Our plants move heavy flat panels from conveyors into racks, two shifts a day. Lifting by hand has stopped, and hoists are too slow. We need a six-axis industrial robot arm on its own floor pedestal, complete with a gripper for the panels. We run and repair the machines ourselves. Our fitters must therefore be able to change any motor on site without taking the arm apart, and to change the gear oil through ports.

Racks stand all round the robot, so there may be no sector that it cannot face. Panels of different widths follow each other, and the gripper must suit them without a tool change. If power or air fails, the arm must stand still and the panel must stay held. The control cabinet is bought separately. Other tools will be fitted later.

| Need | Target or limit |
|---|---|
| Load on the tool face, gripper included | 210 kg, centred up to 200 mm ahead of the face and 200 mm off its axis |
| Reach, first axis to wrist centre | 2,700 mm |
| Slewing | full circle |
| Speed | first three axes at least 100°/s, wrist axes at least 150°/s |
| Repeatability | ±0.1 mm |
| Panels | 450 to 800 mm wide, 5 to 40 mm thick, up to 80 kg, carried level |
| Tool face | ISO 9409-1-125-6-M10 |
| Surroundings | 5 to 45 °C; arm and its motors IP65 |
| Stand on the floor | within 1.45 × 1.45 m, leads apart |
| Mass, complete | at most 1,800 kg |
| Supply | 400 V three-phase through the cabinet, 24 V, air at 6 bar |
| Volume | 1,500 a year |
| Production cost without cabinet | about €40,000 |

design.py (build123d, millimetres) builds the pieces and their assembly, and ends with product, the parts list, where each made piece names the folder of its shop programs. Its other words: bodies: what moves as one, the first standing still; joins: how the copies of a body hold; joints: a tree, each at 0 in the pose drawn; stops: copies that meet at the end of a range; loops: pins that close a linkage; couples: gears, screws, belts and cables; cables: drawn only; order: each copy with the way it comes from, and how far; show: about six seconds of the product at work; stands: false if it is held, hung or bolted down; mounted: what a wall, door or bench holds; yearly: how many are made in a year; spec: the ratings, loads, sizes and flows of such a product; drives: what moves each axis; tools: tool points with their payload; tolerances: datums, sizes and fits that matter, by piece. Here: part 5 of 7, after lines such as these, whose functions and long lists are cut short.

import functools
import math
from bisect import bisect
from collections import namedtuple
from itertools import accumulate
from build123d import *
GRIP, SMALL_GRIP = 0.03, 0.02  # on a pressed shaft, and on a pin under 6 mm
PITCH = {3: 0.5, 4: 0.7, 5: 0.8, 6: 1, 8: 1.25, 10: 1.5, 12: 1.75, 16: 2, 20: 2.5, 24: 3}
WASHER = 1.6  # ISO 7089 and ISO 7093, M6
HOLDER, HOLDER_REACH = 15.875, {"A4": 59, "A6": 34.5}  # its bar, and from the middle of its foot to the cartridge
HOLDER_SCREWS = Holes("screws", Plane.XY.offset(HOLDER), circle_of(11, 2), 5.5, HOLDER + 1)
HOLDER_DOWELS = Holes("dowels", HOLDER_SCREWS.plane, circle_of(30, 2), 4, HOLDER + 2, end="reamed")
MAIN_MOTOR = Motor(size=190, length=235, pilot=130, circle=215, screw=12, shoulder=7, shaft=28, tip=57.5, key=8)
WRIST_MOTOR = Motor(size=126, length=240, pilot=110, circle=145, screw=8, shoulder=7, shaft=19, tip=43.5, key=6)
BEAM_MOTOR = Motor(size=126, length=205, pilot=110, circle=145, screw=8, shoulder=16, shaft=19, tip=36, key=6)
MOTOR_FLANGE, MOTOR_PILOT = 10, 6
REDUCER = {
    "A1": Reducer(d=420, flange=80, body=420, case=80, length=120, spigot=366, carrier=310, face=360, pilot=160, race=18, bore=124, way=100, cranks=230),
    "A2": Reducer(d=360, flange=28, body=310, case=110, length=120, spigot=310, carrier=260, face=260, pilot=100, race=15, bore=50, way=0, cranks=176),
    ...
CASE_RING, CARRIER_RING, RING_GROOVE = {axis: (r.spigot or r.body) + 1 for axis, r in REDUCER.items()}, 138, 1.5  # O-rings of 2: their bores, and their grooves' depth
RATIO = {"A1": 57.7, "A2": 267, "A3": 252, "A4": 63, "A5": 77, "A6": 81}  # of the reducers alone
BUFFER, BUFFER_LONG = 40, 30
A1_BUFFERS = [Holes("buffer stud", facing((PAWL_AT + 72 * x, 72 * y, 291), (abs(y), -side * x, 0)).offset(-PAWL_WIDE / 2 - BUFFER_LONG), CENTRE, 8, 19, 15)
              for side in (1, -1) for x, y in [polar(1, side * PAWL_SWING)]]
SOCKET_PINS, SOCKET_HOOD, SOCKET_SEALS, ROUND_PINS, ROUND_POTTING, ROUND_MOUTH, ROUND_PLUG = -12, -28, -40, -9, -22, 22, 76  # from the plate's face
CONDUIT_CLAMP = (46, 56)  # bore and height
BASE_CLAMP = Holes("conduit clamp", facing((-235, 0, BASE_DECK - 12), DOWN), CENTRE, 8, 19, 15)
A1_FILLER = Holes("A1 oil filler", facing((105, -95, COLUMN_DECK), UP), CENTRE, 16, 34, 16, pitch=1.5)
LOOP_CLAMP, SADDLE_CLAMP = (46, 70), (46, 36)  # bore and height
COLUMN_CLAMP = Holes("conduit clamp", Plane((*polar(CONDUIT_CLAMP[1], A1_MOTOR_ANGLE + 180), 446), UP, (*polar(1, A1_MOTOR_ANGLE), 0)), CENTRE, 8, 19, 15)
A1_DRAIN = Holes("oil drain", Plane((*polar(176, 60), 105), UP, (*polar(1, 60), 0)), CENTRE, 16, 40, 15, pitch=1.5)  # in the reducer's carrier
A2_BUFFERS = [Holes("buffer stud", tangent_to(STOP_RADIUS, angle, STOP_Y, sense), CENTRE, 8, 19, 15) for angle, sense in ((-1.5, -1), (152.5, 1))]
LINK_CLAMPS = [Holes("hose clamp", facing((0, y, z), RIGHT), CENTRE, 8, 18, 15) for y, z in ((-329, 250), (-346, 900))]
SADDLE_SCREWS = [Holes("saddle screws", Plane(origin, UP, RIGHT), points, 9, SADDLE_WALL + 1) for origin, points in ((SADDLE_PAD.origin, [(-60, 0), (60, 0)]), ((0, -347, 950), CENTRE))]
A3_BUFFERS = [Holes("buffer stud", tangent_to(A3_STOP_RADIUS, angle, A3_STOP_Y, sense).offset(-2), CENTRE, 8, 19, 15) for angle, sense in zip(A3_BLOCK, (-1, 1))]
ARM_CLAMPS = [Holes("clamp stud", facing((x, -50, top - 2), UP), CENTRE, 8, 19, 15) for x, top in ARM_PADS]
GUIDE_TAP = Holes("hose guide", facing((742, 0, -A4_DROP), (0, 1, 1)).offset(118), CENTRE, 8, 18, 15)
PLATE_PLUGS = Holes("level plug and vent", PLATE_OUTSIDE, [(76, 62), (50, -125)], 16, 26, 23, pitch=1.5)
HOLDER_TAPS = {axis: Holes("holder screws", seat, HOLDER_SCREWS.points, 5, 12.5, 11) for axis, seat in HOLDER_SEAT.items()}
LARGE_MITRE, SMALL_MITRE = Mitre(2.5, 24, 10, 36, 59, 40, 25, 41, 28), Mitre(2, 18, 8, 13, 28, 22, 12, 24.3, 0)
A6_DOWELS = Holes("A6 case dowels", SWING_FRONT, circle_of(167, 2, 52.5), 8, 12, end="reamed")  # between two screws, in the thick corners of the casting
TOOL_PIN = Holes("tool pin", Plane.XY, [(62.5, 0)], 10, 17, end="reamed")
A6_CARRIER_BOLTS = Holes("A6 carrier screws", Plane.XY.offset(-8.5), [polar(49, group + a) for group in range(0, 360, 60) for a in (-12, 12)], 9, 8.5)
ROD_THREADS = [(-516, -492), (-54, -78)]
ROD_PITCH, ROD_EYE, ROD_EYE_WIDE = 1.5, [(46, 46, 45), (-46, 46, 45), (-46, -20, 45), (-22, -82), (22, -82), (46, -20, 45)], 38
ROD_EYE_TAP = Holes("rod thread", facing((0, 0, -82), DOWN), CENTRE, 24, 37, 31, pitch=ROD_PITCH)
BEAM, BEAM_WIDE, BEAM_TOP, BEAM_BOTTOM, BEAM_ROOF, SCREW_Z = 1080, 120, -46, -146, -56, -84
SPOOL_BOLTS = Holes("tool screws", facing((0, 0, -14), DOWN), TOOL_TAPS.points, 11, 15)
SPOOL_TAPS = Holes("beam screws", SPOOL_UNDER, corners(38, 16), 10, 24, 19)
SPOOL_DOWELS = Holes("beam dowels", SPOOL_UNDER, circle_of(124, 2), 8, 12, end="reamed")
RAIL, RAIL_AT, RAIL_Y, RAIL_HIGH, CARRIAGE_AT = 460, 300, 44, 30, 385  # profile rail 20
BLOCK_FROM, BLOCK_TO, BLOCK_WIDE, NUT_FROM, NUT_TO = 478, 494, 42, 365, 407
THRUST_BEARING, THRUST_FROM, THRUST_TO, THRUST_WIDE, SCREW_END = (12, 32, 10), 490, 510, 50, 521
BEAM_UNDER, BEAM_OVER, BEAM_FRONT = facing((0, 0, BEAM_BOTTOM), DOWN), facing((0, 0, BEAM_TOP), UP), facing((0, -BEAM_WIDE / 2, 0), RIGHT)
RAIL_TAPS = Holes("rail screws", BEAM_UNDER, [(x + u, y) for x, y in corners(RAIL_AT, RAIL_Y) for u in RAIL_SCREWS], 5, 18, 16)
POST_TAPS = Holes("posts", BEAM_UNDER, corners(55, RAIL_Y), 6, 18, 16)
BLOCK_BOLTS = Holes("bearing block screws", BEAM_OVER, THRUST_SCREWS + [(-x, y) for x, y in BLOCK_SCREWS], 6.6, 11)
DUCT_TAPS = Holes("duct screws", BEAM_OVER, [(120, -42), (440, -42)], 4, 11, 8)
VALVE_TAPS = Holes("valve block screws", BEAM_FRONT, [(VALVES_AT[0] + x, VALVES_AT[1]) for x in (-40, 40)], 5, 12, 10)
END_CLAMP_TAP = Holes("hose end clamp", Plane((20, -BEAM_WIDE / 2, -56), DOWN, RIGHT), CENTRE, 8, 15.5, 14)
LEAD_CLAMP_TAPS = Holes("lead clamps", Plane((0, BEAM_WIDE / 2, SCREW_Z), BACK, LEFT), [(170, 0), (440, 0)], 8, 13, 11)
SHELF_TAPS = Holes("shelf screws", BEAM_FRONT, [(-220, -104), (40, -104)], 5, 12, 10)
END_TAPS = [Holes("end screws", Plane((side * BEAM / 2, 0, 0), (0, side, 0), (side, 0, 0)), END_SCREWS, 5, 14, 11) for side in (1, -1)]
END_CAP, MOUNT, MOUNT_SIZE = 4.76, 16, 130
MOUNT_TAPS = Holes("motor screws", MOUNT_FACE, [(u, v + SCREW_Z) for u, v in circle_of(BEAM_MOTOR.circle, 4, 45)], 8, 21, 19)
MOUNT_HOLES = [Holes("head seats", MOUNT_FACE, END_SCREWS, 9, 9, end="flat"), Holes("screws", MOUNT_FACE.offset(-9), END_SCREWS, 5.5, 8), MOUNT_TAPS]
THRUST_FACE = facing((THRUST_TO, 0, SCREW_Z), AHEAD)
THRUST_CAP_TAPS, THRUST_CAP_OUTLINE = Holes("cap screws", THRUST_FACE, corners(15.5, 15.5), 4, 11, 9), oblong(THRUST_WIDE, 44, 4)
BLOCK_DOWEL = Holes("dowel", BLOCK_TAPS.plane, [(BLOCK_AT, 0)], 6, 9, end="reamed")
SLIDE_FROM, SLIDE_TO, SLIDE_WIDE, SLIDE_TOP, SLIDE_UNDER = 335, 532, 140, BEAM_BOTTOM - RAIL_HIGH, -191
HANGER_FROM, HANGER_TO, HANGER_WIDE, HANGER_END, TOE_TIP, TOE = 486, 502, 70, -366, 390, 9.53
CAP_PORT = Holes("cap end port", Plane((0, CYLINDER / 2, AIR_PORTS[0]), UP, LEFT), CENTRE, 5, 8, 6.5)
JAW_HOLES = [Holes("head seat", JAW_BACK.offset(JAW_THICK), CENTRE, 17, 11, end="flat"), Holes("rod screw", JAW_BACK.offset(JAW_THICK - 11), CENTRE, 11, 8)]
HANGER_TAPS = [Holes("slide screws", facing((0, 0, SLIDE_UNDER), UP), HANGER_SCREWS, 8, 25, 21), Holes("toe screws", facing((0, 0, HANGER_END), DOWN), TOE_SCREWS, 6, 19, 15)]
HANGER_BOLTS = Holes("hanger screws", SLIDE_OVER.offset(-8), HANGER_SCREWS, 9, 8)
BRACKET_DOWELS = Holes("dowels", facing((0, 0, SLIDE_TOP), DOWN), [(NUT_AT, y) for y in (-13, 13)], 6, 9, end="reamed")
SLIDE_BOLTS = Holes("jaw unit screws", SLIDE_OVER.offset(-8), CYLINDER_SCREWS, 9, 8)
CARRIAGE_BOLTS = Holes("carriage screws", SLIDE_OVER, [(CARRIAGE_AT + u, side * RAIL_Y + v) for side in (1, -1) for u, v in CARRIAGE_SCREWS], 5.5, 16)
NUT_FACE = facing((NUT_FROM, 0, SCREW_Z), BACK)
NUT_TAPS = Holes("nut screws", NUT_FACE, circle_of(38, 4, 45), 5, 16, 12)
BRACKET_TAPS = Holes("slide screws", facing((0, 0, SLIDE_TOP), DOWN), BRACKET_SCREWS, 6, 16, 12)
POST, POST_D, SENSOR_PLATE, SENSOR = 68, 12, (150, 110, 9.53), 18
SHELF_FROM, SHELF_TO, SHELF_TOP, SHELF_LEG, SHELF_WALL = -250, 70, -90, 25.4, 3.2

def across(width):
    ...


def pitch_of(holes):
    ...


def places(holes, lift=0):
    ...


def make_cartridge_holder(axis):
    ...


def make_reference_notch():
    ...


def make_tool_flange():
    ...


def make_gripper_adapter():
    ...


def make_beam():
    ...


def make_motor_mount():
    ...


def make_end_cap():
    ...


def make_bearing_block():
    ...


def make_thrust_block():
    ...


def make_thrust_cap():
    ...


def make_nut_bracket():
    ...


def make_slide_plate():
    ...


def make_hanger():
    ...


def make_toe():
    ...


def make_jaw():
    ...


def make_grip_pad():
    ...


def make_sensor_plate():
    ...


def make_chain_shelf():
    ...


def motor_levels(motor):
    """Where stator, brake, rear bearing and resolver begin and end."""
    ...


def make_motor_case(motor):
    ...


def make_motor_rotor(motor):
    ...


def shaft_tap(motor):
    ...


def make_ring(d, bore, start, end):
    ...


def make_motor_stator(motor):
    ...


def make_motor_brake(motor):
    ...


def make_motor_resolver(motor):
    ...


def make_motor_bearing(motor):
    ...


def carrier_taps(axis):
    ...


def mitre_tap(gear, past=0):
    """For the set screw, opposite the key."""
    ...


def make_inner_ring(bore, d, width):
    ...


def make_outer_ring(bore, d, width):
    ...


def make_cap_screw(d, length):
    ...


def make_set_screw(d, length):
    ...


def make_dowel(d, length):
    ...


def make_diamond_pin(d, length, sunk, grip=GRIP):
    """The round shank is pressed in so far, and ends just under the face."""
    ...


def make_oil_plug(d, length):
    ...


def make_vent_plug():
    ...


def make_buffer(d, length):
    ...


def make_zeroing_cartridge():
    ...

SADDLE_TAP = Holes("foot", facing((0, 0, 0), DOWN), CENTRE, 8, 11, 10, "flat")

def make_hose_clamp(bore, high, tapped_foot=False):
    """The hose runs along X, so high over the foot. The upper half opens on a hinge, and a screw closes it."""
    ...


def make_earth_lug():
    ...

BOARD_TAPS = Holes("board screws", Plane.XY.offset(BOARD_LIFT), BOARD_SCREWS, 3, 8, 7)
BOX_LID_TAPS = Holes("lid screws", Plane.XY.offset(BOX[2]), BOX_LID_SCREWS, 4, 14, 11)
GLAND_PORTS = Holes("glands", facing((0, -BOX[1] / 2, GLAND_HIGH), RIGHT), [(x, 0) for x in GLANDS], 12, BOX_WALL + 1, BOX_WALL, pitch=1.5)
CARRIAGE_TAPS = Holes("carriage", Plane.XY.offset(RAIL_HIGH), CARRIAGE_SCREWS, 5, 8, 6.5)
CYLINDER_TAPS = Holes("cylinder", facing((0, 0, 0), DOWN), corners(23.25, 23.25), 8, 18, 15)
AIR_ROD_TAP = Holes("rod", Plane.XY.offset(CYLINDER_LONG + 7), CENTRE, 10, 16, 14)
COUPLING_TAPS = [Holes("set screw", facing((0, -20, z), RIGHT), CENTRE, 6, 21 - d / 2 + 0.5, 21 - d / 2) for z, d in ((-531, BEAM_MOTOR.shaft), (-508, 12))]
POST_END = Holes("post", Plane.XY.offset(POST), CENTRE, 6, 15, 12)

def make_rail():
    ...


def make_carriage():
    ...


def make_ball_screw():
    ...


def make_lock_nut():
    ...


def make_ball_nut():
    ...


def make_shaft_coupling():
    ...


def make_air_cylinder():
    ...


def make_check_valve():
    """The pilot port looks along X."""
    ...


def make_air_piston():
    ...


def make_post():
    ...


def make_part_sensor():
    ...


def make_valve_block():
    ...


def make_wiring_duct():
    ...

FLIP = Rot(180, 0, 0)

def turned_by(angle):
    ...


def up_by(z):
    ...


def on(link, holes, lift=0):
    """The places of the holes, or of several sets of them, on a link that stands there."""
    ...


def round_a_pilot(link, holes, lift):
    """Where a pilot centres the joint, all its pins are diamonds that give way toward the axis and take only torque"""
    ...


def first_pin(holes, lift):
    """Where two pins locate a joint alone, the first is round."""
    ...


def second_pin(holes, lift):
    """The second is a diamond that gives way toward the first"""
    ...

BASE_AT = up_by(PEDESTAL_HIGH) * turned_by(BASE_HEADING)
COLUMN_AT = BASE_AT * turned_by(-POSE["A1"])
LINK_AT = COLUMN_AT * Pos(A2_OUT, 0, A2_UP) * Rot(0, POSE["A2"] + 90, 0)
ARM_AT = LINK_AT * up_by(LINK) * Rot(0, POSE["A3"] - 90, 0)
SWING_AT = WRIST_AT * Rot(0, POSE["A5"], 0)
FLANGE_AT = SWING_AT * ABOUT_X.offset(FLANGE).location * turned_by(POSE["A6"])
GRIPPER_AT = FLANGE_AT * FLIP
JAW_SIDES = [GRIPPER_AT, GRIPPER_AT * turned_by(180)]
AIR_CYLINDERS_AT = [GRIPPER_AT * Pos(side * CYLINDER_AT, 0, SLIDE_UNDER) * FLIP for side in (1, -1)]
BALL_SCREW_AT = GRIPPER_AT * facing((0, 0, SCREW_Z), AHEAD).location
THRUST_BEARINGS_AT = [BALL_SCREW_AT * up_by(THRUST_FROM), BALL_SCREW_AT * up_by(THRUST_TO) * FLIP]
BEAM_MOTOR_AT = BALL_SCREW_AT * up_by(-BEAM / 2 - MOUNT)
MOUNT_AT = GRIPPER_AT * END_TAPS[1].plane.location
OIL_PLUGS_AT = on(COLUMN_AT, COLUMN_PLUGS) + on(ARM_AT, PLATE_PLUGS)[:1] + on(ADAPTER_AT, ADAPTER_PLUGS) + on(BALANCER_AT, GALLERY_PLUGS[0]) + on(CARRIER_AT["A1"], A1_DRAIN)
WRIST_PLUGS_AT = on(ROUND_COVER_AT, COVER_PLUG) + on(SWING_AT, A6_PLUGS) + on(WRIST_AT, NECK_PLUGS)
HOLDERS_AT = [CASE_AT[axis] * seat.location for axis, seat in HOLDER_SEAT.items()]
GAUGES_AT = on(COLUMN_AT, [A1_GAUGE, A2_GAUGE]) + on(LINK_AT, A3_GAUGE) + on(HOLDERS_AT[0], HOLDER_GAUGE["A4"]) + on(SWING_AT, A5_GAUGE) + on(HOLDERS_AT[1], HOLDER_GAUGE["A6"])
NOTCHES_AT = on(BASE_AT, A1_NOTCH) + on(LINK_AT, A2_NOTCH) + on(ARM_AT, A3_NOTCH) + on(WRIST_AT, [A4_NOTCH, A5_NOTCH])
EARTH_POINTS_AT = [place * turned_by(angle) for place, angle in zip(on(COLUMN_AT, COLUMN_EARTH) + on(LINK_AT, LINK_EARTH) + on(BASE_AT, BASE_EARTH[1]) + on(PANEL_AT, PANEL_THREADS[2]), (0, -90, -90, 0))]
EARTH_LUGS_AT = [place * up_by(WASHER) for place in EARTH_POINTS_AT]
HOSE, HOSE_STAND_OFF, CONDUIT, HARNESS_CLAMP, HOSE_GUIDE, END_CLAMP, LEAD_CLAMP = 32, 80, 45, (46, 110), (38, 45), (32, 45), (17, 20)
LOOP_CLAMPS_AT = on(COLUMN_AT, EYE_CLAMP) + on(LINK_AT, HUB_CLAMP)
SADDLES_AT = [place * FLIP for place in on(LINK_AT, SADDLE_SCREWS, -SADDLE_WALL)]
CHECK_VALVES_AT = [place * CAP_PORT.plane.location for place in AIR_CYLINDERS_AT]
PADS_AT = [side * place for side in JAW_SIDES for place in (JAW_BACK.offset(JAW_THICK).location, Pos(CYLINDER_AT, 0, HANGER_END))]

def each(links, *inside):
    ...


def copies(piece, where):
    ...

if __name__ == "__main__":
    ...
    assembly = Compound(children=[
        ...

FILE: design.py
        *copies(make_diamond_pin(8, 20, 11), round_a_pilot(SWING_AT, A6_DOWELS, -11)),  # A6 case dowel
        FLANGE_AT * make_tool_flange(),  # Tool flange-1
        *copies(make_cap_screw(8, 20), on(FLANGE_AT, A6_CARRIER_BOLTS)),  # A6 carrier screw
        # --- fittings on the arm
        *copies(make_oil_plug(16, 12), OIL_PLUGS_AT),  # Oil plug
        *copies(make_vent_plug(), on(COLUMN_AT, A1_FILLER) + on(ARM_AT, PLATE_PLUGS)[1:]),  # Vent plug
        *copies(make_oil_plug(10, 6), WRIST_PLUGS_AT),  # Wrist oil plug
        *copies(make_buffer(BUFFER, BUFFER_LONG), on(LINK_AT, A2_BUFFERS) + on(ARM_AT, A3_BUFFERS) + on(BASE_AT, A1_BUFFERS)),  # Stop buffer
        *copies(make_zeroing_cartridge(), GAUGES_AT),  # Zeroing cartridge
        *copies(make_reference_notch(), NOTCHES_AT),  # Reference notch
        HOLDERS_AT[0] * make_cartridge_holder("A4"),  # Cartridge holder-1
        HOLDERS_AT[1] * make_cartridge_holder("A6"),  # Short cartridge holder-1
        *copies(make_dowel(4, 20), each(HOLDERS_AT, first_pin(HOLDER_DOWELS, -HOLDER - 7))),  # Holder dowel
        *copies(make_diamond_pin(4, 20, 7, SMALL_GRIP), each(HOLDERS_AT, second_pin(HOLDER_DOWELS, -HOLDER - 7))),  # Holder diamond pin
        *copies(make_cap_screw(5, 25), each(HOLDERS_AT, *places(HOLDER_SCREWS))),  # Holder screw
        *copies(make_earth_lug(), EARTH_LUGS_AT),  # Earth lug
        *copies(make_cap_screw(6, 12), each(EARTH_LUGS_AT, up_by(WASHER))),  # Earth lug screw
        *copies(make_ring(14, 6.1, 0, WASHER), EARTH_POINTS_AT),  # Contact washer
        *copies(make_hose_clamp(HOSE + 2, HOSE_STAND_OFF), each(on(LINK_AT, LINK_CLAMPS), turned_by(90)) + on(ARM_AT, ARM_CLAMPS[1])),  # Hose clamp
        *copies(make_hose_clamp(*HARNESS_CLAMP), each(on(ARM_AT, ARM_CLAMPS[0]), turned_by(90))),  # Harness clamp
        *copies(make_hose_clamp(*CONDUIT_CLAMP), on(BASE_AT, BASE_CLAMP) + on(COLUMN_AT, COLUMN_CLAMP)),  # Conduit clamp
        *copies(make_hose_clamp(*LOOP_CLAMP), LOOP_CLAMPS_AT),  # Loop clamp
        *copies(make_hose_clamp(*SADDLE_CLAMP, True), SADDLES_AT),  # Saddle clamp
        *copies(make_cap_screw(8, 30), on(LINK_AT, SADDLE_SCREWS)),  # Saddle screw
        *copies(make_hose_clamp(*HOSE_GUIDE), on(ARM_AT, GUIDE_TAP)),  # Hose guide
        # --- gripper
        GRIPPER_AT * make_gripper_adapter(),  # Gripper adapter-1
        *copies(make_diamond_pin(10, 24, 12), round_a_pilot(FLANGE_AT, TOOL_PIN, -12)),  # Tool pin
        *copies(make_cap_screw(10, 25), on(GRIPPER_AT, SPOOL_BOLTS)),  # Tool screw
        GRIPPER_AT * make_beam(),  # Beam-1
        *copies(make_cap_screw(10, 25), on(GRIPPER_AT, SPOOL_TAPS, BEAM_TOP - BEAM_ROOF)),  # Beam screw
        GRIPPER_AT * first_pin(SPOOL_DOWELS, -10) * make_dowel(8, 20),  # Beam dowel-1
        GRIPPER_AT * second_pin(SPOOL_DOWELS, -10) * make_diamond_pin(8, 20, 10),  # Beam diamond pin-1
        *copies(make_rail(), each(JAW_SIDES, *[Pos(RAIL_AT, y, BEAM_BOTTOM) * FLIP for y in across(2 * RAIL_Y)])),  # Rail
        *copies(make_carriage(), each(JAW_SIDES, *[Pos(CARRIAGE_AT, y, BEAM_BOTTOM) * FLIP for y in across(2 * RAIL_Y)])),  # Carriage
        *copies(make_cap_screw(5, 20), on(GRIPPER_AT, RAIL_TAPS, 9)),  # Rail screw
        BALL_SCREW_AT * make_ball_screw(),  # Ball screw-1
        *copies(make_ball_nut(), each(JAW_SIDES, NUT_FACE.location)),  # Ball nut
        *copies(make_nut_bracket(), JAW_SIDES),  # Nut bracket
        *copies(make_cap_screw(5, 20), each(JAW_SIDES, *places(NUT_TAPS, 10))),  # Nut screw
        JAW_SIDES[1] * make_bearing_block(),  # Bearing block-1
        BALL_SCREW_AT * up_by(-BLOCK_FROM - 8) * make_inner_ring(12, 28, 8),  # Screw bearing inner ring-1
        BALL_SCREW_AT * up_by(-BLOCK_FROM - 8) * make_outer_ring(12, 28, 8),  # Screw bearing outer ring-1
        GRIPPER_AT * make_thrust_block(),  # Thrust block-1
        *copies(make_inner_ring(*THRUST_BEARING), THRUST_BEARINGS_AT),  # Thrust bearing inner ring

        *copies(make_outer_ring(*THRUST_BEARING), THRUST_BEARINGS_AT),  # Thrust bearing outer ring
        BALL_SCREW_AT * up_by(THRUST_TO) * make_lock_nut(),  # Lock nut-1
        GRIPPER_AT * THRUST_FACE.location * make_thrust_cap(),  # Thrust cap-1
        *copies(make_cap_screw(4, 12), on(GRIPPER_AT, THRUST_CAP_TAPS, END_CAP)),  # Thrust cap screw
        *copies(make_cap_screw(6, 20), on(GRIPPER_AT, BLOCK_BOLTS)),  # Bearing block screw
        *copies(make_dowel(6, 16), each(JAW_SIDES, *places(BLOCK_DOWEL, -7))),  # Bearing block dowel
        BALL_SCREW_AT * make_shaft_coupling(),  # Shaft coupling-1
        *copies(make_set_screw(6, 10), [place * up_by(sunk) for place, sunk in zip(on(BALL_SCREW_AT, COUPLING_TAPS), (-0.5, -5))]),  # Coupling screw
        MOUNT_AT * make_motor_mount(),  # Motor mount-1
        *copies(make_cap_screw(5, 16), on(MOUNT_AT, MOUNT_HOLES[1])),  # Motor mount screw
        *copies(make_motor_case(BEAM_MOTOR), [BEAM_MOTOR_AT * turned_by(-90)]),  # Beam motor case
        *copies(make_motor_stator(BEAM_MOTOR), [BEAM_MOTOR_AT * turned_by(-90)]),  # Beam motor stator
        BEAM_MOTOR_AT * make_motor_rotor(BEAM_MOTOR),  # Beam motor rotor-1
        *copies(make_motor_brake(BEAM_MOTOR), [BEAM_MOTOR_AT * turned_by(-90)]),  # Beam motor brake
        *copies(make_motor_resolver(BEAM_MOTOR), [BEAM_MOTOR_AT * turned_by(-90)]),  # Beam motor resolver
        *copies(make_motor_bearing(BEAM_MOTOR), each([BEAM_MOTOR_AT * turned_by(-90)], up_by(-4), up_by(motor_levels(BEAM_MOTOR)["bearing"][1]))),  # Beam motor bearing
        *copies(make_cap_screw(8, 25), on(MOUNT_AT, MOUNT_TAPS, MOTOR_FLANGE)),  # Beam motor screw
        GRIPPER_AT * END_TAPS[0].plane.location * make_end_cap(),  # End cap-1
        *copies(make_cap_screw(5, 14), on(GRIPPER_AT, END_TAPS[0], END_CAP)),  # End cap screw
        *copies(make_slide_plate(), JAW_SIDES),  # Slide plate
        *copies(make_cap_screw(5, 20), each(each(JAW_SIDES, *places(CARRIAGE_BOLTS, SLIDE_UNDER - SLIDE_TOP)), FLIP)),  # Carriage screw
        *copies(make_cap_screw(6, 25), each(JAW_SIDES, *places(BRACKET_TAPS, SLIDE_TOP - SLIDE_UNDER))),  # Nut bracket screw
        *copies(make_dowel(6, 16), each(JAW_SIDES, first_pin(BRACKET_DOWELS, -8))),  # Nut bracket dowel
        *copies(make_diamond_pin(6, 16, 8), each(JAW_SIDES, second_pin(BRACKET_DOWELS, -8))),  # Nut bracket diamond pin
        *copies(make_hanger(), JAW_SIDES),  # Hanger
        *copies(make_cap_screw(8, 25), each(JAW_SIDES, *places(HANGER_BOLTS))),  # Hanger screw
        *copies(make_cap_screw(8, 20), each(JAW_SIDES, *places(SLIDE_BOLTS))),  # Jaw unit screw
        *copies(make_toe(), each(JAW_SIDES, up_by(HANGER_END - TOE))),  # Toe
        *copies(make_cap_screw(6, 20), each(JAW_SIDES, *places(HANGER_TAPS[1], TOE))),  # Toe screw
        *copies(make_air_cylinder(), AIR_CYLINDERS_AT),  # Air cylinder
        *copies(make_air_piston(), AIR_CYLINDERS_AT),  # Air piston
        *copies(make_check_valve(), CHECK_VALVES_AT),  # Check valve
        *copies(make_jaw(), JAW_SIDES),  # Jaw
        *copies(make_cap_screw(10, 20), each(JAW_SIDES, *places(JAW_HOLES[1]))),  # Jaw screw
        *copies(make_grip_pad(), PADS_AT),  # Grip pad
        *copies(make_post(), on(GRIPPER_AT, POST_TAPS)),  # Post
        GRIPPER_AT * up_by(BEAM_BOTTOM - POST - SENSOR_PLATE[2]) * make_sensor_plate(),  # Sensor plate-1
        *copies(make_cap_screw(6, 18), on(GRIPPER_AT, POST_TAPS, POST + SENSOR_PLATE[2])),  # Sensor plate screw
        GRIPPER_AT * up_by(BEAM_BOTTOM - POST) * make_part_sensor(),  # Part sensor-1
        GRIPPER_AT * BEAM_FRONT.location * make_valve_block(),  # Valve block-1
        *copies(make_cap_screw(5, 16), on(GRIPPER_AT, VALVE_TAPS, 8)),  # Valve block screw
        *copies(make_hose_clamp(*END_CLAMP), on(GRIPPER_AT, END_CLAMP_TAP)),  # Hose end clamp
        *copies(make_hose_clamp(*LEAD_CLAMP), on(GRIPPER_AT, LEAD_CLAMP_TAPS)),  # Lead clamp
        GRIPPER_AT * Pos(0, -BEAM_WIDE / 2, SHELF_TOP) * FLIP * make_chain_shelf(),  # Chain shelf-1
        *copies(make_cap_screw(5, 10), on(GRIPPER_AT, SHELF_TAPS, SHELF_WALL)),  # Shelf screw
        GRIPPER_AT * up_by(BEAM_TOP) * make_wiring_duct(),  # Wiring duct-1
        *copies(make_cap_screw(4, 8), on(GRIPPER_AT, DUCT_TAPS, 2)),  # Duct screw
    ])


# ================================================================ the product
IRON, CAST_ALLOY, ALUMINIUM, MILD, S355, NBR = "ductile iron", "aluminium A356", "aluminium 6061-T6", "mild steel S235", "structural steel S355", "rubber NBR"
C45, ALLOY, GEAR_STEEL, EXTRUSION = "steel C45", "alloy steel 42CrMo4", "case-hardening steel 16MnCr5", "aluminium 6063-T6"
ORANGE, BLACK, GREY, STEEL, BLACKENED, BRIGHT, RUBBER = "#e2661e paint", "black paint", "#4b525d paint", "bright steel", "blackened steel", "aluminium", "black rubber"
MOTOR_DATA = {MAIN_MOTOR: ("AC servomotor 190, 400 V 6 kW, 30 N m, 5300 rpm at most, with 24 V spring brake of 50 N m and resolver", 25000),
              WRIST_MOTOR: ("AC servomotor 126, 400 V 3 kW, 9 N m, 7000 rpm at most, with 24 V spring brake and resolver", 11000),
              BEAM_MOTOR: ("AC servomotor 126, 400 V 1 kW, 4 N m, with 24 V spring brake and resolver", 7500)}
MOTOR_SHARE = {"case": 0.24, "stator": 0.42, "rotor": 0.2, "brake": 0.11, "resolver": 0.01, "bearing": 0.01}
REDUCER_DATA = {"A1": (4000, 9000), "A2": (6400, 16000), "A3": (4900, 12000), "A4": (1400, 3400), "A5": (1200, 2700), "A6": (700, 1700)}  # rated and peak N m
REDUCER_PARTS = ("case", "carrier", "input", "bearing", "seal", "disc", "crank")
REDUCER_GRAMS = {"A1": (26000, 50000, 8900, 1800, 250, 4800, 1450), "A2": (15500, 27000, 1400, 1800, 190, 5900, 1800), "A3": (14000, 19500, 2100, 1400, 160, 4200, 1300),
                 "A4": (8500, 15000, 880, 530, 65, 1600, 510), "A5": (2900, 5200, 900, 330, 40, 900, 260), "A6": (3000, 3500, 135, 180, 17, 390, 125)}
SPEED = {"A1": 123, "A2": 115, "A3": 112, "A4": 179, "A5": 172, "A6": 219}
BALL_SCREW_LEAD, SLIDE_IN, SLIDE_OUT = 10, 274, BLOCK_FROM - NUT_TO


def made(folder, material, finish, **more):
    return {"folder": folder, "material": material, "finish": finish, **more}


def bought(name, material, finish, grams, **more):
    return {"bought": name, "material": material, "finish": finish, "grams": grams, **more}


def cap_screw(d, length):
    """Class 12.9; with thread locker on whatever turns with a motor, as are the set screws and the piston rod's threads."""
    return {"bought": f"ISO4762 M{d}x{length}"}


def diamond_pin(d, length):
    return bought(f"hardened diamond locating pin {d} x {length}, shank s6", "steel", STEEL, round(0.0052 * d * d * length, 1))


def o_ring(bore, cord):
    return {"bought": f"ORING {bore}x{cord}", "material": NBR}


def motor_part(motor, part, finish, **more):
    name, grams = MOTOR_DATA[motor]
    return bought(name, "aluminium" if part == "case" else "steel", finish, round(grams * MOTOR_SHARE[part]), **more)


def reducer_part(axis, part, finish, **more):
    rated, grams = REDUCER_DATA[axis][0], REDUCER_GRAMS[axis][REDUCER_PARTS.index(part)]
    return bought(f"cycloidal reducer {REDUCER[axis].d}, {RATIO[axis]} : 1, {rated} N m", "rubber FKM" if part == "seal" else "bearing steel", finish, grams, **more)


def ball_bearing(name, count, size, grams, kind="deep groove"):
    return {f"{name} {ring} ring": (count, bought(f"{kind} ball bearing {size}", "bearing steel", STEEL, round(share * grams, 1))) for ring, share in (("inner", 0.45), ("outer", 0.55))}


def shaft_seal(size, grams):
    return bought(f"rotary shaft seal {size}, FKM", "rubber FKM", RUBBER, grams)


def bonded_seal(size, grams):
    return bought(f"bonded sealing washer {size}, steel ring with a vulcanised lip", "steel", "zinc steel", grams)


def thread(male, d, pitch, start, end):
    return {"male": male, "d": d, "pitch": pitch, "from": list(start), "to": list(end)}


def stud(d, length, pitch=0):
    return [thread(True, d, pitch or PITCH[d], (0, 0, 0), (0, 0, -length))]


def tapped(*sets):
    return [thread(False, holes.d, pitch_of(holes), place.position, (place * up_by(-holes.tap)).position) for holes in sets for place in places(holes)]


ROUND_SOCKET_THREADS = [*stud(20, -ROUND_PINS, 1), thread(True, 23, 1, (0, 0, ROUND_MOUTH), (0, 0, 10))]
ROUND_PLUG_THREADS = [thread(False, 23, 1, (0, 0, 12), (0, 0, ROUND_MOUTH))]
# Each piece: how many, and what it is.
PIECES = {
    # pedestal
    "Pedestal foot": (4, made("pedestal_foot", MILD, GREY)),
    "Pedestal front": (2, made("pedestal_front", MILD, GREY)),
    "Pedestal side": (2, made("pedestal_side", MILD, GREY)),
    "Pedestal gusset": (4, made("pedestal_gusset", MILD, GREY)),
    "Pedestal top": (1, made("pedestal_top", MILD, GREY)),
    # base
    "Base": (1, made("base", IRON, BLACK)),
    "Locating pin": (1, bought("hardened and ground locating pin DIN 6321 B 20 x 25", "steel", STEEL, 75)),
    "Diamond pin": (1, bought("hardened and ground locating pin DIN 6321 C 20 x 25", "steel", STEEL, 55)),
    "Base bolt": (8, {"bought": "ISO4017 M24x60"}),
    "Base washer": (8, {"bought": "ISO7089 M24"}),
    "Stop pawl": (1, made("stop_pawl", C45, BLACKENED)),
    "Pawl pin": (1, bought("hardened oversize dowel pin 16.03 x 120", "steel", STEEL, 189)),
    "Tower lid": (1, made("tower_lid", MILD, BLACK)),
    "Lid screw": (2, cap_screw(8, 20)),
    "Plate gasket": (1, made("plate_gasket", NBR, RUBBER)),
    "Connector plate": (1, made("connector_plate", MILD, BLACK)),
    "Connector plate screw": (4, cap_screw(6, 16)),
    "Motor socket": (1, bought("heavy-duty bulkhead connector size 24 B, six modules, keyed, 690 V 40 A, with rear hood and six-way cable gland, IP65 on both sides", "aluminium", "grey paint", 520)),
    "Socket screw": (4, cap_screw(4, 10)),
    "Motor plug": (1, bought("heavy-duty plug size 24 B, side entry, with gland and locking clips, 690 V 40 A", "aluminium", "grey paint", 550)),
    "Data socket": (1, bought("circular connector M23, 12 pins, keyed, 24 V, potted on its lead, IP67", "brass", "nickel", 70, threads=ROUND_SOCKET_THREADS)),
    "Tool socket": (2, bought("hybrid connector M23 for power, signals and air, keyed, 630 V 20 A, potted on its lead, IP67", "brass", "nickel", 65, threads=ROUND_SOCKET_THREADS)),
    "Data plug": (1, bought("circular plug M23 with cable gland, 12 pins, keyed, 24 V, IP67", "brass", "nickel", 130, threads=ROUND_PLUG_THREADS)),
    "Tool plug": (2, bought("hybrid plug M23 with cable gland, for power, signals and air, keyed, 630 V 20 A, IP67", "brass", "nickel", 130, threads=ROUND_PLUG_THREADS)),
    "Earth washer": (1, bought("serrated contact washer M8, 8.2 x 18", "spring steel", "zinc steel", 2.3)),
    "Earth screw": (1, cap_screw(8, 16)),
    # A1 and column
    "A1 reducer case": (1, reducer_part("A1", "case", ORANGE)),
    "A1 reducer carrier": (1, reducer_part("A1", "carrier", BLACK, threads=tapped(carrier_taps("A1"), A1_DRAIN))),
    "A1 reducer input": (1, reducer_part("A1", "input", STEEL)),
    "A1 main bearing": (2, reducer_part("A1", "bearing", STEEL)),
    "A1 output seal": (1, reducer_part("A1", "seal", RUBBER)),
    "A1 cycloid disc": (2, reducer_part("A1", "disc", STEEL)),
    "A1 eccentric shaft": (3, reducer_part("A1", "crank", STEEL)),
    "A1 case O-ring": (1, o_ring(CASE_RING["A1"], 2)),
    "Cable tube": (1, made("cable_tube", C45, STEEL)),
    "Column": (1, made("column", IRON, ORANGE)),
    "Cable tube seal": (1, shaft_seal("95 x 120 x 12", 85)),
    "A1 case screw": (15, cap_screw(12, 100)),
    "Stop lug": (1, made("stop_lug", ALLOY, ORANGE)),
    "Stop lug screw": (5, cap_screw(12, 120)),
    "Stop lug dowel": (1, bought("hardened oversize dowel pin 10.03 x 40", "steel", STEEL, 24)),
    "Stop lug diamond pin": (1, diamond_pin(10, 40)),
    "A1 carrier screw": (12, cap_screw(16, 55)),
    # motors of A1, A2 and A3
    "Main motor case": (3, motor_part(MAIN_MOTOR, "case", BLACK)),
    "Main motor stator": (3, motor_part(MAIN_MOTOR, "stator", "copper")),
    "Main motor rotor": (3, motor_part(MAIN_MOTOR, "rotor", STEEL, threads=tapped(shaft_tap(MAIN_MOTOR)))),
    "Main motor brake": (3, motor_part(MAIN_MOTOR, "brake", BLACKENED)),
    "Main motor resolver": (3, motor_part(MAIN_MOTOR, "resolver", "copper")),
    "Main motor bearing": (6, motor_part(MAIN_MOTOR, "bearing", STEEL)),
    "Main motor O-ring": (3, o_ring(127, 2)),
    "Main motor screw": (12, cap_screw(12, 25)),
    "A1 pinion": (1, made("a1_pinion", GEAR_STEEL, STEEL)),
    "A1 pinion washer": (1, bought("shaft end washer 11 x 38 x 4", "steel", BLACKENED, 33)),
    "A1 pinion screw": (1, cap_screw(10, 25)),
    # resolver box
    "Resolver box": (1, bought("die-cast enclosure 150 x 110 x 42, IP65", "aluminium", BLACK, 340, threads=tapped(BOARD_TAPS, BOX_LID_TAPS, GLAND_PORTS))),
    "Box washer": (4, bonded_seal("5.7 x 10 x 1", 0.4)),
    "Box screw": (4, cap_screw(5, 12)),
    "Resolver board": (1, made("resolver_board", "FR4", "green plastic")),
    "Board screw": (4, cap_screw(3, 6)),
    "Cable gland": (7, bought("cable gland M12 x 1.5 for 3 to 6.5 mm", "brass", "nickel", 14, threads=stud(12, 6, 1.5))),
    "Box lid": (1, bought("lid with seal for enclosure 150 x 110", "aluminium", BLACK, 175)),
    "Box lid screw": (4, cap_screw(4, 12)),
    # A2 and link arm
    "A2 reducer case": (1, reducer_part("A2", "case", ORANGE)),
    "A2 reducer carrier": (1, reducer_part("A2", "carrier", STEEL, threads=tapped(carrier_taps("A2")))),
    "A2 reducer input": (1, reducer_part("A2", "input", STEEL)),
    "A2 main bearing": (2, reducer_part("A2", "bearing", STEEL)),
    "A2 output seal": (1, reducer_part("A2", "seal", RUBBER)),
    "A2 cycloid disc": (2, reducer_part("A2", "disc", STEEL)),
    "A2 eccentric shaft": (3, reducer_part("A2", "crank", STEEL)),
    "A2 case O-ring": (1, o_ring(CASE_RING["A2"], 2)),
    "A2 case screw": (16, cap_screw(12, 50)),
    "Link arm": (1, made("link_arm", IRON, ORANGE)),
    "A2 carrier screw": (15, cap_screw(16, 50)),
    # counterbalance
    "Rear pin": (1, made("rear_pin", ALLOY, STEEL)),
    "Pivot bearing inner ring": (1, bought("sealed spherical roller bearing BS2-2210-2RS, 50 x 90 x 28", "bearing steel", STEEL, 320)),
    "Pivot bearing outer ring": (1, bought("sealed spherical roller bearing BS2-2210-2RS, 50 x 90 x 28", "bearing steel", STEEL, 380)),
    "Rear pin washer": (1, bought("shaft end washer 17 x 62 x 6", "steel", BLACKENED, 130)),
    "Rear pin screw": (1, cap_screw(16, 30)),
    "Rear eye": (1, made("rear_eye", S355, BLACK)),
    "Barrel end": (1, made("barrel_end", S355, BLACK)),
    "Barrel": (1, made("barrel", S355, BLACK)),
    "Cylinder head": (1, made("cylinder_head", S355, BLACK)),
    "Eye cap": (1, made("eye_cap", S355, BLACK)),
    "Eye cap screw": (4, cap_screw(6, 16)),
    "Gland": (1, made("gland", IRON, BLACK)),
    "Gland screw": (6, cap_screw(8, 30)),
    "Rod seal": (1, bought("hydraulic rod seal 36 x 46 x 7.3, polyurethane u-cup, 400 bar", "rubber", RUBBER, 4)),
    "Rod wiper": (1, bought("hydraulic wiper seal 36 x 44 x 4, polyurethane", "rubber", RUBBER, 2)),
    "Cylinder O-ring": (1, o_ring(58, 3)),
    "Accumulator washer": (2, bonded_seal("18.7 x 26 x 1.5", 2.8)),
    "Gauge washer": (2, bonded_seal("12.7 x 18 x 1.5", 1.4)),
    "Accumulator": (2, bought("diaphragm accumulator 0.95 l, 330 bar, nitrogen", "steel", BLACK, 4200, threads=stud(18, 14, 1.5))),
    "Pressure gauge": (1, bought("pressure gauge 50, back entry, 0 to 400 bar", "stainless steel", "stainless steel", 130, threads=stud(12, 11, 1.5))),
    "Bursting disc": (1, bought("bursting disc plug M12x1.5, opens at 330 bar", "stainless steel", "stainless steel", 38, threads=stud(12, 11, 1.5))),
    "Filling coupling": (1, bought("filling coupling M16x1.5 with check valve, seal and cap, 630 bar", "steel", "zinc steel", 80, threads=stud(16, 12, 1.5))),
    "Breather": (1, bought("sintered breather M5", "bronze", "bronze", 2, threads=stud(5, 6))),
    "Piston": (1, made("piston", IRON, "grey steel", threads=[thread(False, 24, ROD_PITCH, (0, 0, -516), (0, 0, -492))])),
    "Piston seal": (1, bought("hydraulic piston seal 60 x 50 x 7.3, polyurethane u-cup with back-up ring, 500 bar", "rubber", RUBBER, 7)),
    "Piston guide ring": (1, bought("guide strip 9.5 x 1.5 for bore 60, bronze-filled PTFE", "PTFE", "bronze", 8, flexible=True)),
    "Rod O-ring": (1, o_ring(21, 2.5)),
    "Piston rod": (1, made("piston_rod", ALLOY, "chrome", threads=[thread(True, 24, ROD_PITCH, (0, 0, a), (0, 0, b)) for a, b in ROD_THREADS])),
    "Rod eye": (1, made("rod_eye", S355, BLACK, threads=tapped(ROD_EYE_TAP))),
    "Rod eye bearing inner ring": (1, bought("sealed full-complement roller bearing NNF 5008, 40 x 68 x 38", "bearing steel", STEEL, 250)),
    "Rod eye bearing outer ring": (1, bought("sealed full-complement roller bearing NNF 5008, 40 x 68 x 38", "bearing steel", STEEL, 290)),
    "Rod eye washer": (2, bought("pack of shim washers DIN 988 40 x 50, 4 thick", "spring steel", STEEL, 22)),
    "Front pin": (1, made("front_pin", ALLOY, STEEL)),
    "Front pin screw": (2, cap_screw(6, 16)),
    "Grease nipple": (2, bought("short conical lubricator M8x1", "steel", "zinc steel", 4, threads=stud(8, 5.5, 1))),
    "Pin cap": (1, bought("push-in sealing cap 84, NBR", NBR, "#e2661e plastic", 22)),
    # A3 and forearm
    "A3 reducer case": (1, reducer_part("A3", "case", ORANGE)),
    "A3 reducer carrier": (1, reducer_part("A3", "carrier", STEEL, threads=tapped(carrier_taps("A3")))),
    "A3 reducer input": (1, reducer_part("A3", "input", STEEL)),
    "A3 main bearing": (2, reducer_part("A3", "bearing", STEEL)),
    "A3 output seal": (1, reducer_part("A3", "seal", RUBBER)),
    "A3 cycloid disc": (2, reducer_part("A3", "disc", STEEL)),
    "A3 eccentric shaft": (3, reducer_part("A3", "crank", STEEL)),
    "A3 case O-ring": (1, o_ring(CASE_RING["A3"], 2)),
    "A3 carrier screw": (12, cap_screw(16, 50)),
    "A3 case screw": (16, cap_screw(10, 65)),
    "Forearm": (1, made("forearm", CAST_ALLOY, ORANGE)),
    "A3 input seal": (1, shaft_seal("45 x 62 x 7", 21)),
    "Forearm dowel": (4, diamond_pin(10, 24)),
    "A3 oil plug": (2, bought("taper screw plug DIN906 M10x1", "steel", "zinc steel", 3.5, threads=stud(10, 8, 1))),
    # wrist motors and shafts
    "Gear case seal": (1, shaft_seal("47 x 62 x 7", 19)),
    "Motor plate": (1, made("motor_plate", ALUMINIUM, ORANGE)),
    "Motor plate screw": (7, cap_screw(8, 35)),
    "Motor plate dowel": (1, bought("hardened oversize dowel pin 8.03 x 24", "steel", STEEL, 9.5)),
    "Motor plate diamond pin": (1, diamond_pin(8, 24)),
    "Wrist motor case": (3, motor_part(WRIST_MOTOR, "case", BLACK)),
    "Wrist motor stator": (3, motor_part(WRIST_MOTOR, "stator", "copper")),
    "Wrist motor rotor": (3, motor_part(WRIST_MOTOR, "rotor", STEEL, threads=tapped(shaft_tap(WRIST_MOTOR)))),
    "Wrist motor brake": (3, motor_part(WRIST_MOTOR, "brake", BLACKENED)),
    "Wrist motor resolver": (3, motor_part(WRIST_MOTOR, "resolver", "copper")),
    "Wrist motor bearing": (6, motor_part(WRIST_MOTOR, "bearing", STEEL)),
    "Wrist motor O-ring": (3, o_ring(107, 2)),
    "Wrist motor screw": (12, cap_screw(8, 20)),
    "A4 pinion": (1, made("a4_pinion", GEAR_STEEL, STEEL)),
    "A4 wheel": (1, made("a4_wheel", GEAR_STEEL, STEEL)),
    "A4 long shaft": (1, made("a4_long_shaft", ALLOY, STEEL)),
    "A5 pinion": (1, made("a5_pinion", GEAR_STEEL, STEEL)),
    "A5 wheel": (1, made("a5_wheel", GEAR_STEEL, STEEL)),
    "A5 long shaft": (1, made("a5_long_shaft", ALLOY, STEEL)),
    "A6 pinion": (1, made("a6_pinion", GEAR_STEEL, STEEL)),
    "A6 wheel": (1, made("a6_wheel", GEAR_STEEL, STEEL)),
    "A6 long shaft": (1, made("a6_long_shaft", ALLOY, STEEL)),
    "Pinion washer": (3, bought("shaft end washer 6.6 x 25 x 3", "steel", BLACKENED, 11)),
    "Pinion screw": (3, cap_screw(6, 16)),
    "Circlip 45": (2, bought("shaft circlip DIN 471 45 x 1.75", "spring steel", BLACKENED, 7.5, flexible=True)),
    "Circlip 25": (3, bought("shaft circlip DIN 471 25 x 1.2", "spring steel", BLACKENED, 2, flexible=True)),
    **ball_bearing("A4 shaft bearing", 2, "6909, 45 x 68 x 12", 130),
    "Retaining washer": (3, bought("large or penny washer ISO7093 M6, 18 x 1.6, zinc steel", "steel", "zinc steel", 2.8)),
    "Retaining screw": (3, cap_screw(6, 10)),
    **ball_bearing("A5 shaft bearing", 2, "6805-2RS, 25 x 37 x 7", 22),
    **ball_bearing("A5 steady bearing", 1, "6705-2RS, 25 x 32 x 4", 7),
    "A5 shaft seal": (2, shaft_seal("25 x 37 x 4", 5)),
    **ball_bearing("A6 shaft bearing", 1, "608, 8 x 22 x 7", 12),
    "Bore circlip": (1, bought("bore circlip without lugs 22 x 1, for a DIN 472 groove", "spring steel", BLACKENED, 0.8, flexible=True)),
    **ball_bearing("A6 steady bearing", 3, "6701-2RS C3, 12 x 18 x 4", 3.1),
    "A6 shaft seal": (2, shaft_seal("12 x 18 x 3", 1)),
    "A5 coupling sleeve": (1, made("a5_coupling_sleeve", ALLOY, STEEL)),
    "A5 input shaft": (1, made("a5_input_shaft", ALLOY, STEEL)),
    "A6 coupling sleeve": (1, made("a6_coupling_sleeve", ALLOY, STEEL)),
    "A6 input shaft": (1, made("a6_input_shaft", ALLOY, STEEL)),
    # A4 and wrist body
    "Wrist adapter": (1, made("wrist_adapter", ALUMINIUM, ORANGE)),
    "A4 input seal": (1, shaft_seal("45 x 62 x 7", 21)),
    "Sealing washer": (12, bonded_seal("10.7 x 18 x 1.5", 1.8)),
    "Wrist adapter screw": (12, cap_screw(10, 40)),
    "A4 reducer case": (1, reducer_part("A4", "case", ORANGE, threads=tapped(HOLDER_TAPS["A4"]))),
    "A4 reducer carrier": (1, reducer_part("A4", "carrier", STEEL, threads=tapped(carrier_taps("A4")))),
    "A4 reducer input": (1, reducer_part("A4", "input", STEEL)),
    "A4 main bearing": (2, reducer_part("A4", "bearing", STEEL)),
    "A4 output seal": (1, reducer_part("A4", "seal", RUBBER)),
    "A4 cycloid disc": (2, reducer_part("A4", "disc", STEEL)),
    "A4 eccentric shaft": (3, reducer_part("A4", "crank", STEEL)),
    "A4 case O-ring": (1, o_ring(CASE_RING["A4"], 2)),
    "A4 case screw": (16, cap_screw(8, 100)),
    "Wrist body": (1, made("wrist_body", IRON, ORANGE)),
    "A4 carrier screw": (14, cap_screw(10, 40)),
    "A4 carrier dowel": (2, diamond_pin(10, 20)),
    "Quill": (1, made("quill", ALUMINIUM, BRIGHT)),
    "Quill screw": (4, cap_screw(5, 14)),
    **ball_bearing("Quill bearing", 2, "6005, 25 x 47 x 12", 80),
    **ball_bearing("Nose bearing", 1, "6001, 12 x 28 x 8", 22),
    "Large mitre gear": (2, bought("case-hardened and ground Zerol mitre bevel gear, module 2.5, 24 teeth, keyed bore 25, counterbored 28", "steel", STEEL, 235, threads=tapped(mitre_tap(LARGE_MITRE)))),
    "Small mitre gear": (4, bought("case-hardened and ground Zerol mitre bevel gear, module 2, 18 teeth, keyed bore 12", "steel", STEEL, 55, threads=tapped(mitre_tap(SMALL_MITRE)))),
    "Large shim": (2, bought("shim washer DIN 988 25 x 35 x 0.5", "spring steel", STEEL, 1.8)),
    "Small shim": (4, bought("shim washer DIN 988 12 x 18 x 0.5", "spring steel", STEEL, 0.6)),
    "Gear set screw": (6, {"bought": "ISO4026 M4x5"}),
    "A5 key": (2, bought("parallel key DIN6885 A 8 x 7 x 20, steel C45", "steel", STEEL, 8)),
    "Key": (6, bought("parallel key DIN6885 A 4 x 4 x 12, steel C45", "steel", STEEL, 1.4)),
    # A5 and swing frame
    "Swing frame": (1, made("swing_frame", CAST_ALLOY, ORANGE)),
    "A5 reducer case": (1, reducer_part("A5", "case", ORANGE)),
    "A5 reducer carrier": (1, reducer_part("A5", "carrier", STEEL)),
    "A5 reducer input": (1, reducer_part("A5", "input", STEEL)),
    "A5 main bearing": (2, reducer_part("A5", "bearing", STEEL)),
    "A5 output seal": (1, reducer_part("A5", "seal", RUBBER)),
    "A5 cycloid disc": (2, reducer_part("A5", "disc", STEEL)),
    "A5 eccentric shaft": (3, reducer_part("A5", "crank", STEEL)),
    "A5 case O-ring": (1, o_ring(CASE_RING["A5"], 2)),
    "A5 carrier dowel": (3, diamond_pin(10, 20)),
    "Carrier O-ring": (2, o_ring(CARRIER_RING, 2)),
    "A5 case screw": (16, cap_screw(8, 30)),
    "A5 carrier screw": (6, cap_screw(10, 80)),
    "Round gasket": (1, made("round_gasket", NBR, RUBBER)),
    "Round cover": (1, made("round_cover", ALUMINIUM, ORANGE)),
    "Round cover screw": (8, cap_screw(5, 16)),
    **ball_bearing("Trunnion bearing", 1, "6808, 40 x 52 x 7", 33),
    "Trunnion seal": (1, shaft_seal("40 x 52 x 5", 9)),
    "Cartridge O-ring": (2, o_ring(37, 2)),
    "Cartridge": (2, made("cartridge", C45, STEEL)),
    "Cartridge screw": (8, cap_screw(4, 10)),
    **ball_bearing("Cross shaft bearing", 4, "6001, 12 x 28 x 8", 22),
    "Cross shaft": (2, made("cross_shaft", ALLOY, STEEL)),
    "Transfer gear": (2, made("transfer_gear", GEAR_STEEL, STEEL)),
    "Circlip 12": (2, bought("shaft circlip DIN 471 12 x 1", "spring steel", BLACKENED, 0.5, flexible=True)),
    "Idler pin": (1, made("idler_pin", ALLOY, STEEL)),
    **ball_bearing("Idler bearing", 1, "6200, 10 x 30 x 9", 32),
    "Idler gear": (1, made("idler_gear", GEAR_STEEL, STEEL)),
    "Circlip 10": (1, bought("shaft circlip DIN 471 10 x 1", "spring steel", BLACKENED, 0.4, flexible=True)),
    "Oval gasket": (1, made("oval_gasket", NBR, RUBBER)),
    "Oval cover": (1, made("oval_cover", ALUMINIUM, ORANGE)),
    "Oval cover screw": (8, cap_screw(5, 16)),
    # A6 and flange
    "A6 reducer case": (1, reducer_part("A6", "case", ORANGE, threads=tapped(HOLDER_TAPS["A6"]))),
    "A6 reducer carrier": (1, reducer_part("A6", "carrier", STEEL, threads=tapped(carrier_taps("A6")))),
    "A6 reducer input": (1, reducer_part("A6", "input", STEEL)),
    "A6 main bearing": (2, reducer_part("A6", "bearing", STEEL)),
    "A6 output seal": (1, reducer_part("A6", "seal", RUBBER)),
    "A6 cycloid disc": (2, reducer_part("A6", "disc", STEEL)),
    "A6 eccentric shaft": (3, reducer_part("A6", "crank", STEEL)),
    "A6 case O-ring": (1, o_ring(CASE_RING["A6"], 2)),
    "A6 case screw": (12, cap_screw(6, 55)),
    "A6 case dowel": (2, diamond_pin(8, 20)),
    "Tool flange": (1, made("tool_flange", ALLOY, STEEL)),
    "A6 carrier screw": (12, cap_screw(8, 20)),
    # fittings on the arm
    "Oil plug": (8, bought("magnetic screw plug DIN908 M16x1.5 with seal", "steel", "zinc steel", 22, threads=stud(16, 12, 1.5))),
    "Vent plug": (2, bought("filler plug M16x1.5 with seal, splash guard and oil-tight vent membrane", "brass", "nickel", 45, threads=stud(16, 12, 1.5))),
    "Wrist oil plug": (5, bought("magnetic screw plug DIN908 M10x1 with seal", "steel", "zinc steel", 7, threads=stud(10, 6, 1))),
    "Stop buffer": (6, bought("polyurethane stop buffer 40 x 30 with stud M8", "polyurethane", "light grey plastic", 60, threads=stud(8, 12))),
    "Zeroing cartridge": (6, bought("gauge cartridge M8 with feeler and cap", "steel", "zinc steel", 17, threads=stud(8, 9))),
    "Reference notch": (5, made("reference_notch", ALLOY, BLACKENED)),
    "Cartridge holder": (1, made("cartridge_holder", ALUMINIUM, ORANGE)),
    "Short cartridge holder": (1, made("short_cartridge_holder", ALUMINIUM, ORANGE)),
    "Holder dowel": (2, {"bought": "ISO2338 4x20"}),
    "Holder diamond pin": (2, diamond_pin(4, 20)),
    "Holder screw": (4, cap_screw(5, 25)),
    "Earth lug": (4, bought("tubular cable lug M6, 10 mm2", "copper", "nickel", 5)),
    "Earth lug screw": (4, cap_screw(6, 12)),
    "Contact washer": (4, bought("serrated contact washer M6, 6.1 x 14", "spring steel", "zinc steel", 1.4)),
    "Hose clamp": (3, bought("hinged stand-off hose clamp 34 with stud M8", "aluminium", "dark grey paint", 110, threads=stud(8, 12))),
    "Harness clamp": (1, bought("hinged conduit clamp 46 with stud M8, 110 high", "aluminium", BRIGHT, 120, threads=stud(8, 12))),
    "Conduit clamp": (2, bought("hinged conduit clamp 46 with stud M8, 56 high", "aluminium", BRIGHT, 110, threads=stud(8, 12))),
    "Loop clamp": (2, bought("hinged conduit clamp 46 with stud M8, 70 high", "aluminium", BRIGHT, 115, threads=stud(8, 12))),
    "Saddle clamp": (3, bought("hinged conduit clamp 46 with steel insert M8, 36 high", "aluminium", BRIGHT, 100, threads=tapped(SADDLE_TAP))),
    "Saddle screw": (3, cap_screw(8, 30)),
    "Hose guide": (1, bought("hinged hose clamp 38 with sliding liner and stud M8, 45 high", "aluminium", "dark grey paint", 95, threads=stud(8, 12))),
    # gripper
    "Gripper adapter": (1, made("gripper_adapter", ALUMINIUM, BRIGHT)),
    "Tool pin": (1, diamond_pin(10, 24)),
    "Tool screw": (6, cap_screw(10, 25)),
    "Beam": (1, made("beam", EXTRUSION, BRIGHT)),
    "Beam screw": (4, cap_screw(10, 25)),
    "Beam dowel": (1, {"bought": "ISO2338 8x20"}),
    "Beam diamond pin": (1, diamond_pin(8, 20)),
    "Rail": (4, bought("profile rail and carriage 20, long, 460 long, 21 kN", "bearing steel", STEEL, 1015)),
    "Carriage": (4, bought("profile rail and carriage 20, long, 460 long, 21 kN", "bearing steel", STEEL, 390, threads=tapped(CARRIAGE_TAPS))),
    "Rail screw": (32, cap_screw(5, 20)),
    "Ball screw": (1, bought("ball screw 16 x 10, right and left hand, with two nuts", "bearing steel", STEEL, 1490, threads=[thread(True, 12, 1, (0, 0, SCREW_END), (0, 0, THRUST_TO))])),
    "Ball nut": (2, bought("ball screw 16 x 10, right and left hand, with two nuts", "bearing steel", STEEL, 220)),
    "Nut bracket": (2, made("nut_bracket", ALUMINIUM, BRIGHT)),
    "Nut screw": (8, cap_screw(5, 20)),
    "Bearing block": (1, made("bearing_block", ALUMINIUM, BRIGHT)),
    **ball_bearing("Screw bearing", 1, "6001-2RS, 12 x 28 x 8", 22),
    "Thrust block": (1, made("thrust_block", ALUMINIUM, BRIGHT)),
    **ball_bearing("Thrust bearing", 2, "7201 B-2RS, 12 x 32 x 10, 40 degrees, matched for preload", 37, "angular contact"),
    "Lock nut": (1, bought("slotted lock nut M12x1, 21 x 8, self-locking", "steel", BLACKENED, 13, threads=[thread(False, 12, 1, (0, 0, 0), (0, 0, 8))])),
    "Thrust cap": (1, made("thrust_cap", ALUMINIUM, BRIGHT)),
    "Thrust cap screw": (4, cap_screw(4, 12)),
    "Bearing block screw": (4, cap_screw(6, 20)),
    "Bearing block dowel": (2, {"bought": "ISO2338 6x16"}),
    "Shaft coupling": (1, bought("bellows coupling 40, bores 19 keyed and 12, for set screws", "aluminium", BRIGHT, 105, threads=tapped(*[taps._replace(tap=taps.tap - 1) for taps in COUPLING_TAPS]))),
    "Coupling screw": (2, {"bought": "ISO4026 M6x10"}),
    "Motor mount": (1, made("motor_mount", ALUMINIUM, BRIGHT)),
    "Motor mount screw": (4, cap_screw(5, 16)),
    "Beam motor case": (1, motor_part(BEAM_MOTOR, "case", "dark grey paint")),
    "Beam motor stator": (1, motor_part(BEAM_MOTOR, "stator", "copper")),
    "Beam motor rotor": (1, motor_part(BEAM_MOTOR, "rotor", STEEL, threads=tapped(shaft_tap(BEAM_MOTOR)))),
    "Beam motor brake": (1, motor_part(BEAM_MOTOR, "brake", BLACKENED)),
    "Beam motor resolver": (1, motor_part(BEAM_MOTOR, "resolver", "copper")),
    "Beam motor bearing": (2, motor_part(BEAM_MOTOR, "bearing", STEEL)),
    "Beam motor screw": (4, cap_screw(8, 25)),
    "End cap": (1, made("end_cap", ALUMINIUM, BRIGHT)),
    "End cap screw": (4, cap_screw(5, 14)),
    "Slide plate": (2, made("slide_plate", ALUMINIUM, BRIGHT)),
    "Carriage screw": (16, cap_screw(5, 20)),
    "Nut bracket screw": (8, cap_screw(6, 25)),
    "Nut bracket dowel": (2, {"bought": "ISO2338 6x16"}),
    "Nut bracket diamond pin": (2, diamond_pin(6, 16)),
    "Hanger": (2, made("hanger", ALUMINIUM, BRIGHT)),
    "Hanger screw": (8, cap_screw(8, 25)),
    "Jaw unit screw": (8, cap_screw(8, 20)),
    "Toe": (2, made("toe", ALUMINIUM, BRIGHT)),
    "Toe screw": (4, cap_screw(6, 20)),
    "Air cylinder": (2, bought("double-acting pneumatic clamp cylinder, bore 50, stroke 50, rod tapped M10, with push-in tee", "aluminium", BRIGHT, 700, threads=tapped(CYLINDER_TAPS, CAP_PORT))),
    "Air piston": (2, bought("double-acting pneumatic clamp cylinder, bore 50, stroke 50, rod tapped M10, with push-in tee", "stainless steel", "stainless steel", 125, threads=tapped(AIR_ROD_TAP))),
    "Check valve": (2, bought("pilot-operated check valve M5, push-in 6, pilot 4, 10 bar", "brass", "nickel", 21, threads=stud(5, 4.5))),
    "Jaw": (2, made("jaw", ALUMINIUM, BRIGHT)),
    "Jaw screw": (2, cap_screw(10, 20)),
    "Grip pad": (4, made("grip_pad", NBR, RUBBER)),
    "Post": (4, bought("round standoff M6 x 68, male and female", "steel", "zinc steel", 58, threads=stud(6, 10) + tapped(POST_END))),
    "Sensor plate": (1, made("sensor_plate", ALUMINIUM, BRIGHT)),
    "Sensor plate screw": (4, cap_screw(6, 18)),

    "Part sensor": (1, bought("diffuse photoelectric sensor M18, 24 V", "brass", "black plastic", 60, threads=stud(SENSOR, 12, 1))),
    "Valve block": (1, bought("valve terminal, two 5/2 solenoid valves 24 V, with pressure switch, push-in air inlet and cable glands", "aluminium", "black plastic", 420)),
    "Valve block screw": (2, cap_screw(5, 16)),
    "Hose end clamp": (1, bought("hinged hose clamp 32 with strain-relief insert and stud M8, 45 high", "aluminium", BLACK, 90, threads=stud(8, 12))),
    "Lead clamp": (2, bought("hinged cable clamp 17 with rubber insert and stud M8, 20 high", "aluminium", BLACK, 50, threads=stud(8, 12))),
    "Chain shelf": (1, made("chain_shelf", EXTRUSION, BRIGHT)),
    "Shelf screw": (2, cap_screw(5, 10)),
    "Wiring duct": (1, bought("slotted wiring duct 25 x 25, 440 long", "PVC", "grey plastic", 70)),
    "Duct screw": (2, cap_screw(4, 8)),
}


def named(*names):
    """Copies by name: "Key" is all of them, "Key-2" one, "Key-3..6" a run."""
    out = []
    for name in names:
        piece, _, numbers = (name, "", f"1..{PIECES[name][0]}") if name in PIECES else name.rpartition("-")
        first, _, last = numbers.partition("..")
        out += [name] if name.startswith("@") else [f"{piece}-{k}" for k in range(int(first), int(last or first) + 1)]
    return out


BODIES = {
    "base": named("Pedestal foot", "Pedestal front", "Pedestal side", "Pedestal gusset", "Pedestal top", "Base", "Locating pin", "Base bolt", "Base washer", "Pawl pin",
        "Tower lid", "Lid screw", "Plate gasket", "Connector plate", "Connector plate screw", "Motor socket", "Socket screw", "Motor plug", "Data socket", "Tool socket-1", "Data plug", "Tool plug-1",
        "Earth washer", "Earth screw", "A1 reducer carrier", "A1 cycloid disc", "A1 eccentric shaft", "Cable tube", "A1 carrier screw", "Diamond pin",
        "Oil plug-8", "Stop buffer-5..6", "Reference notch-1", "Earth lug-3..4", "Earth lug screw-3..4", "Contact washer-3..4", "Conduit clamp-1"),
    "stop pawl": named("Stop pawl"),
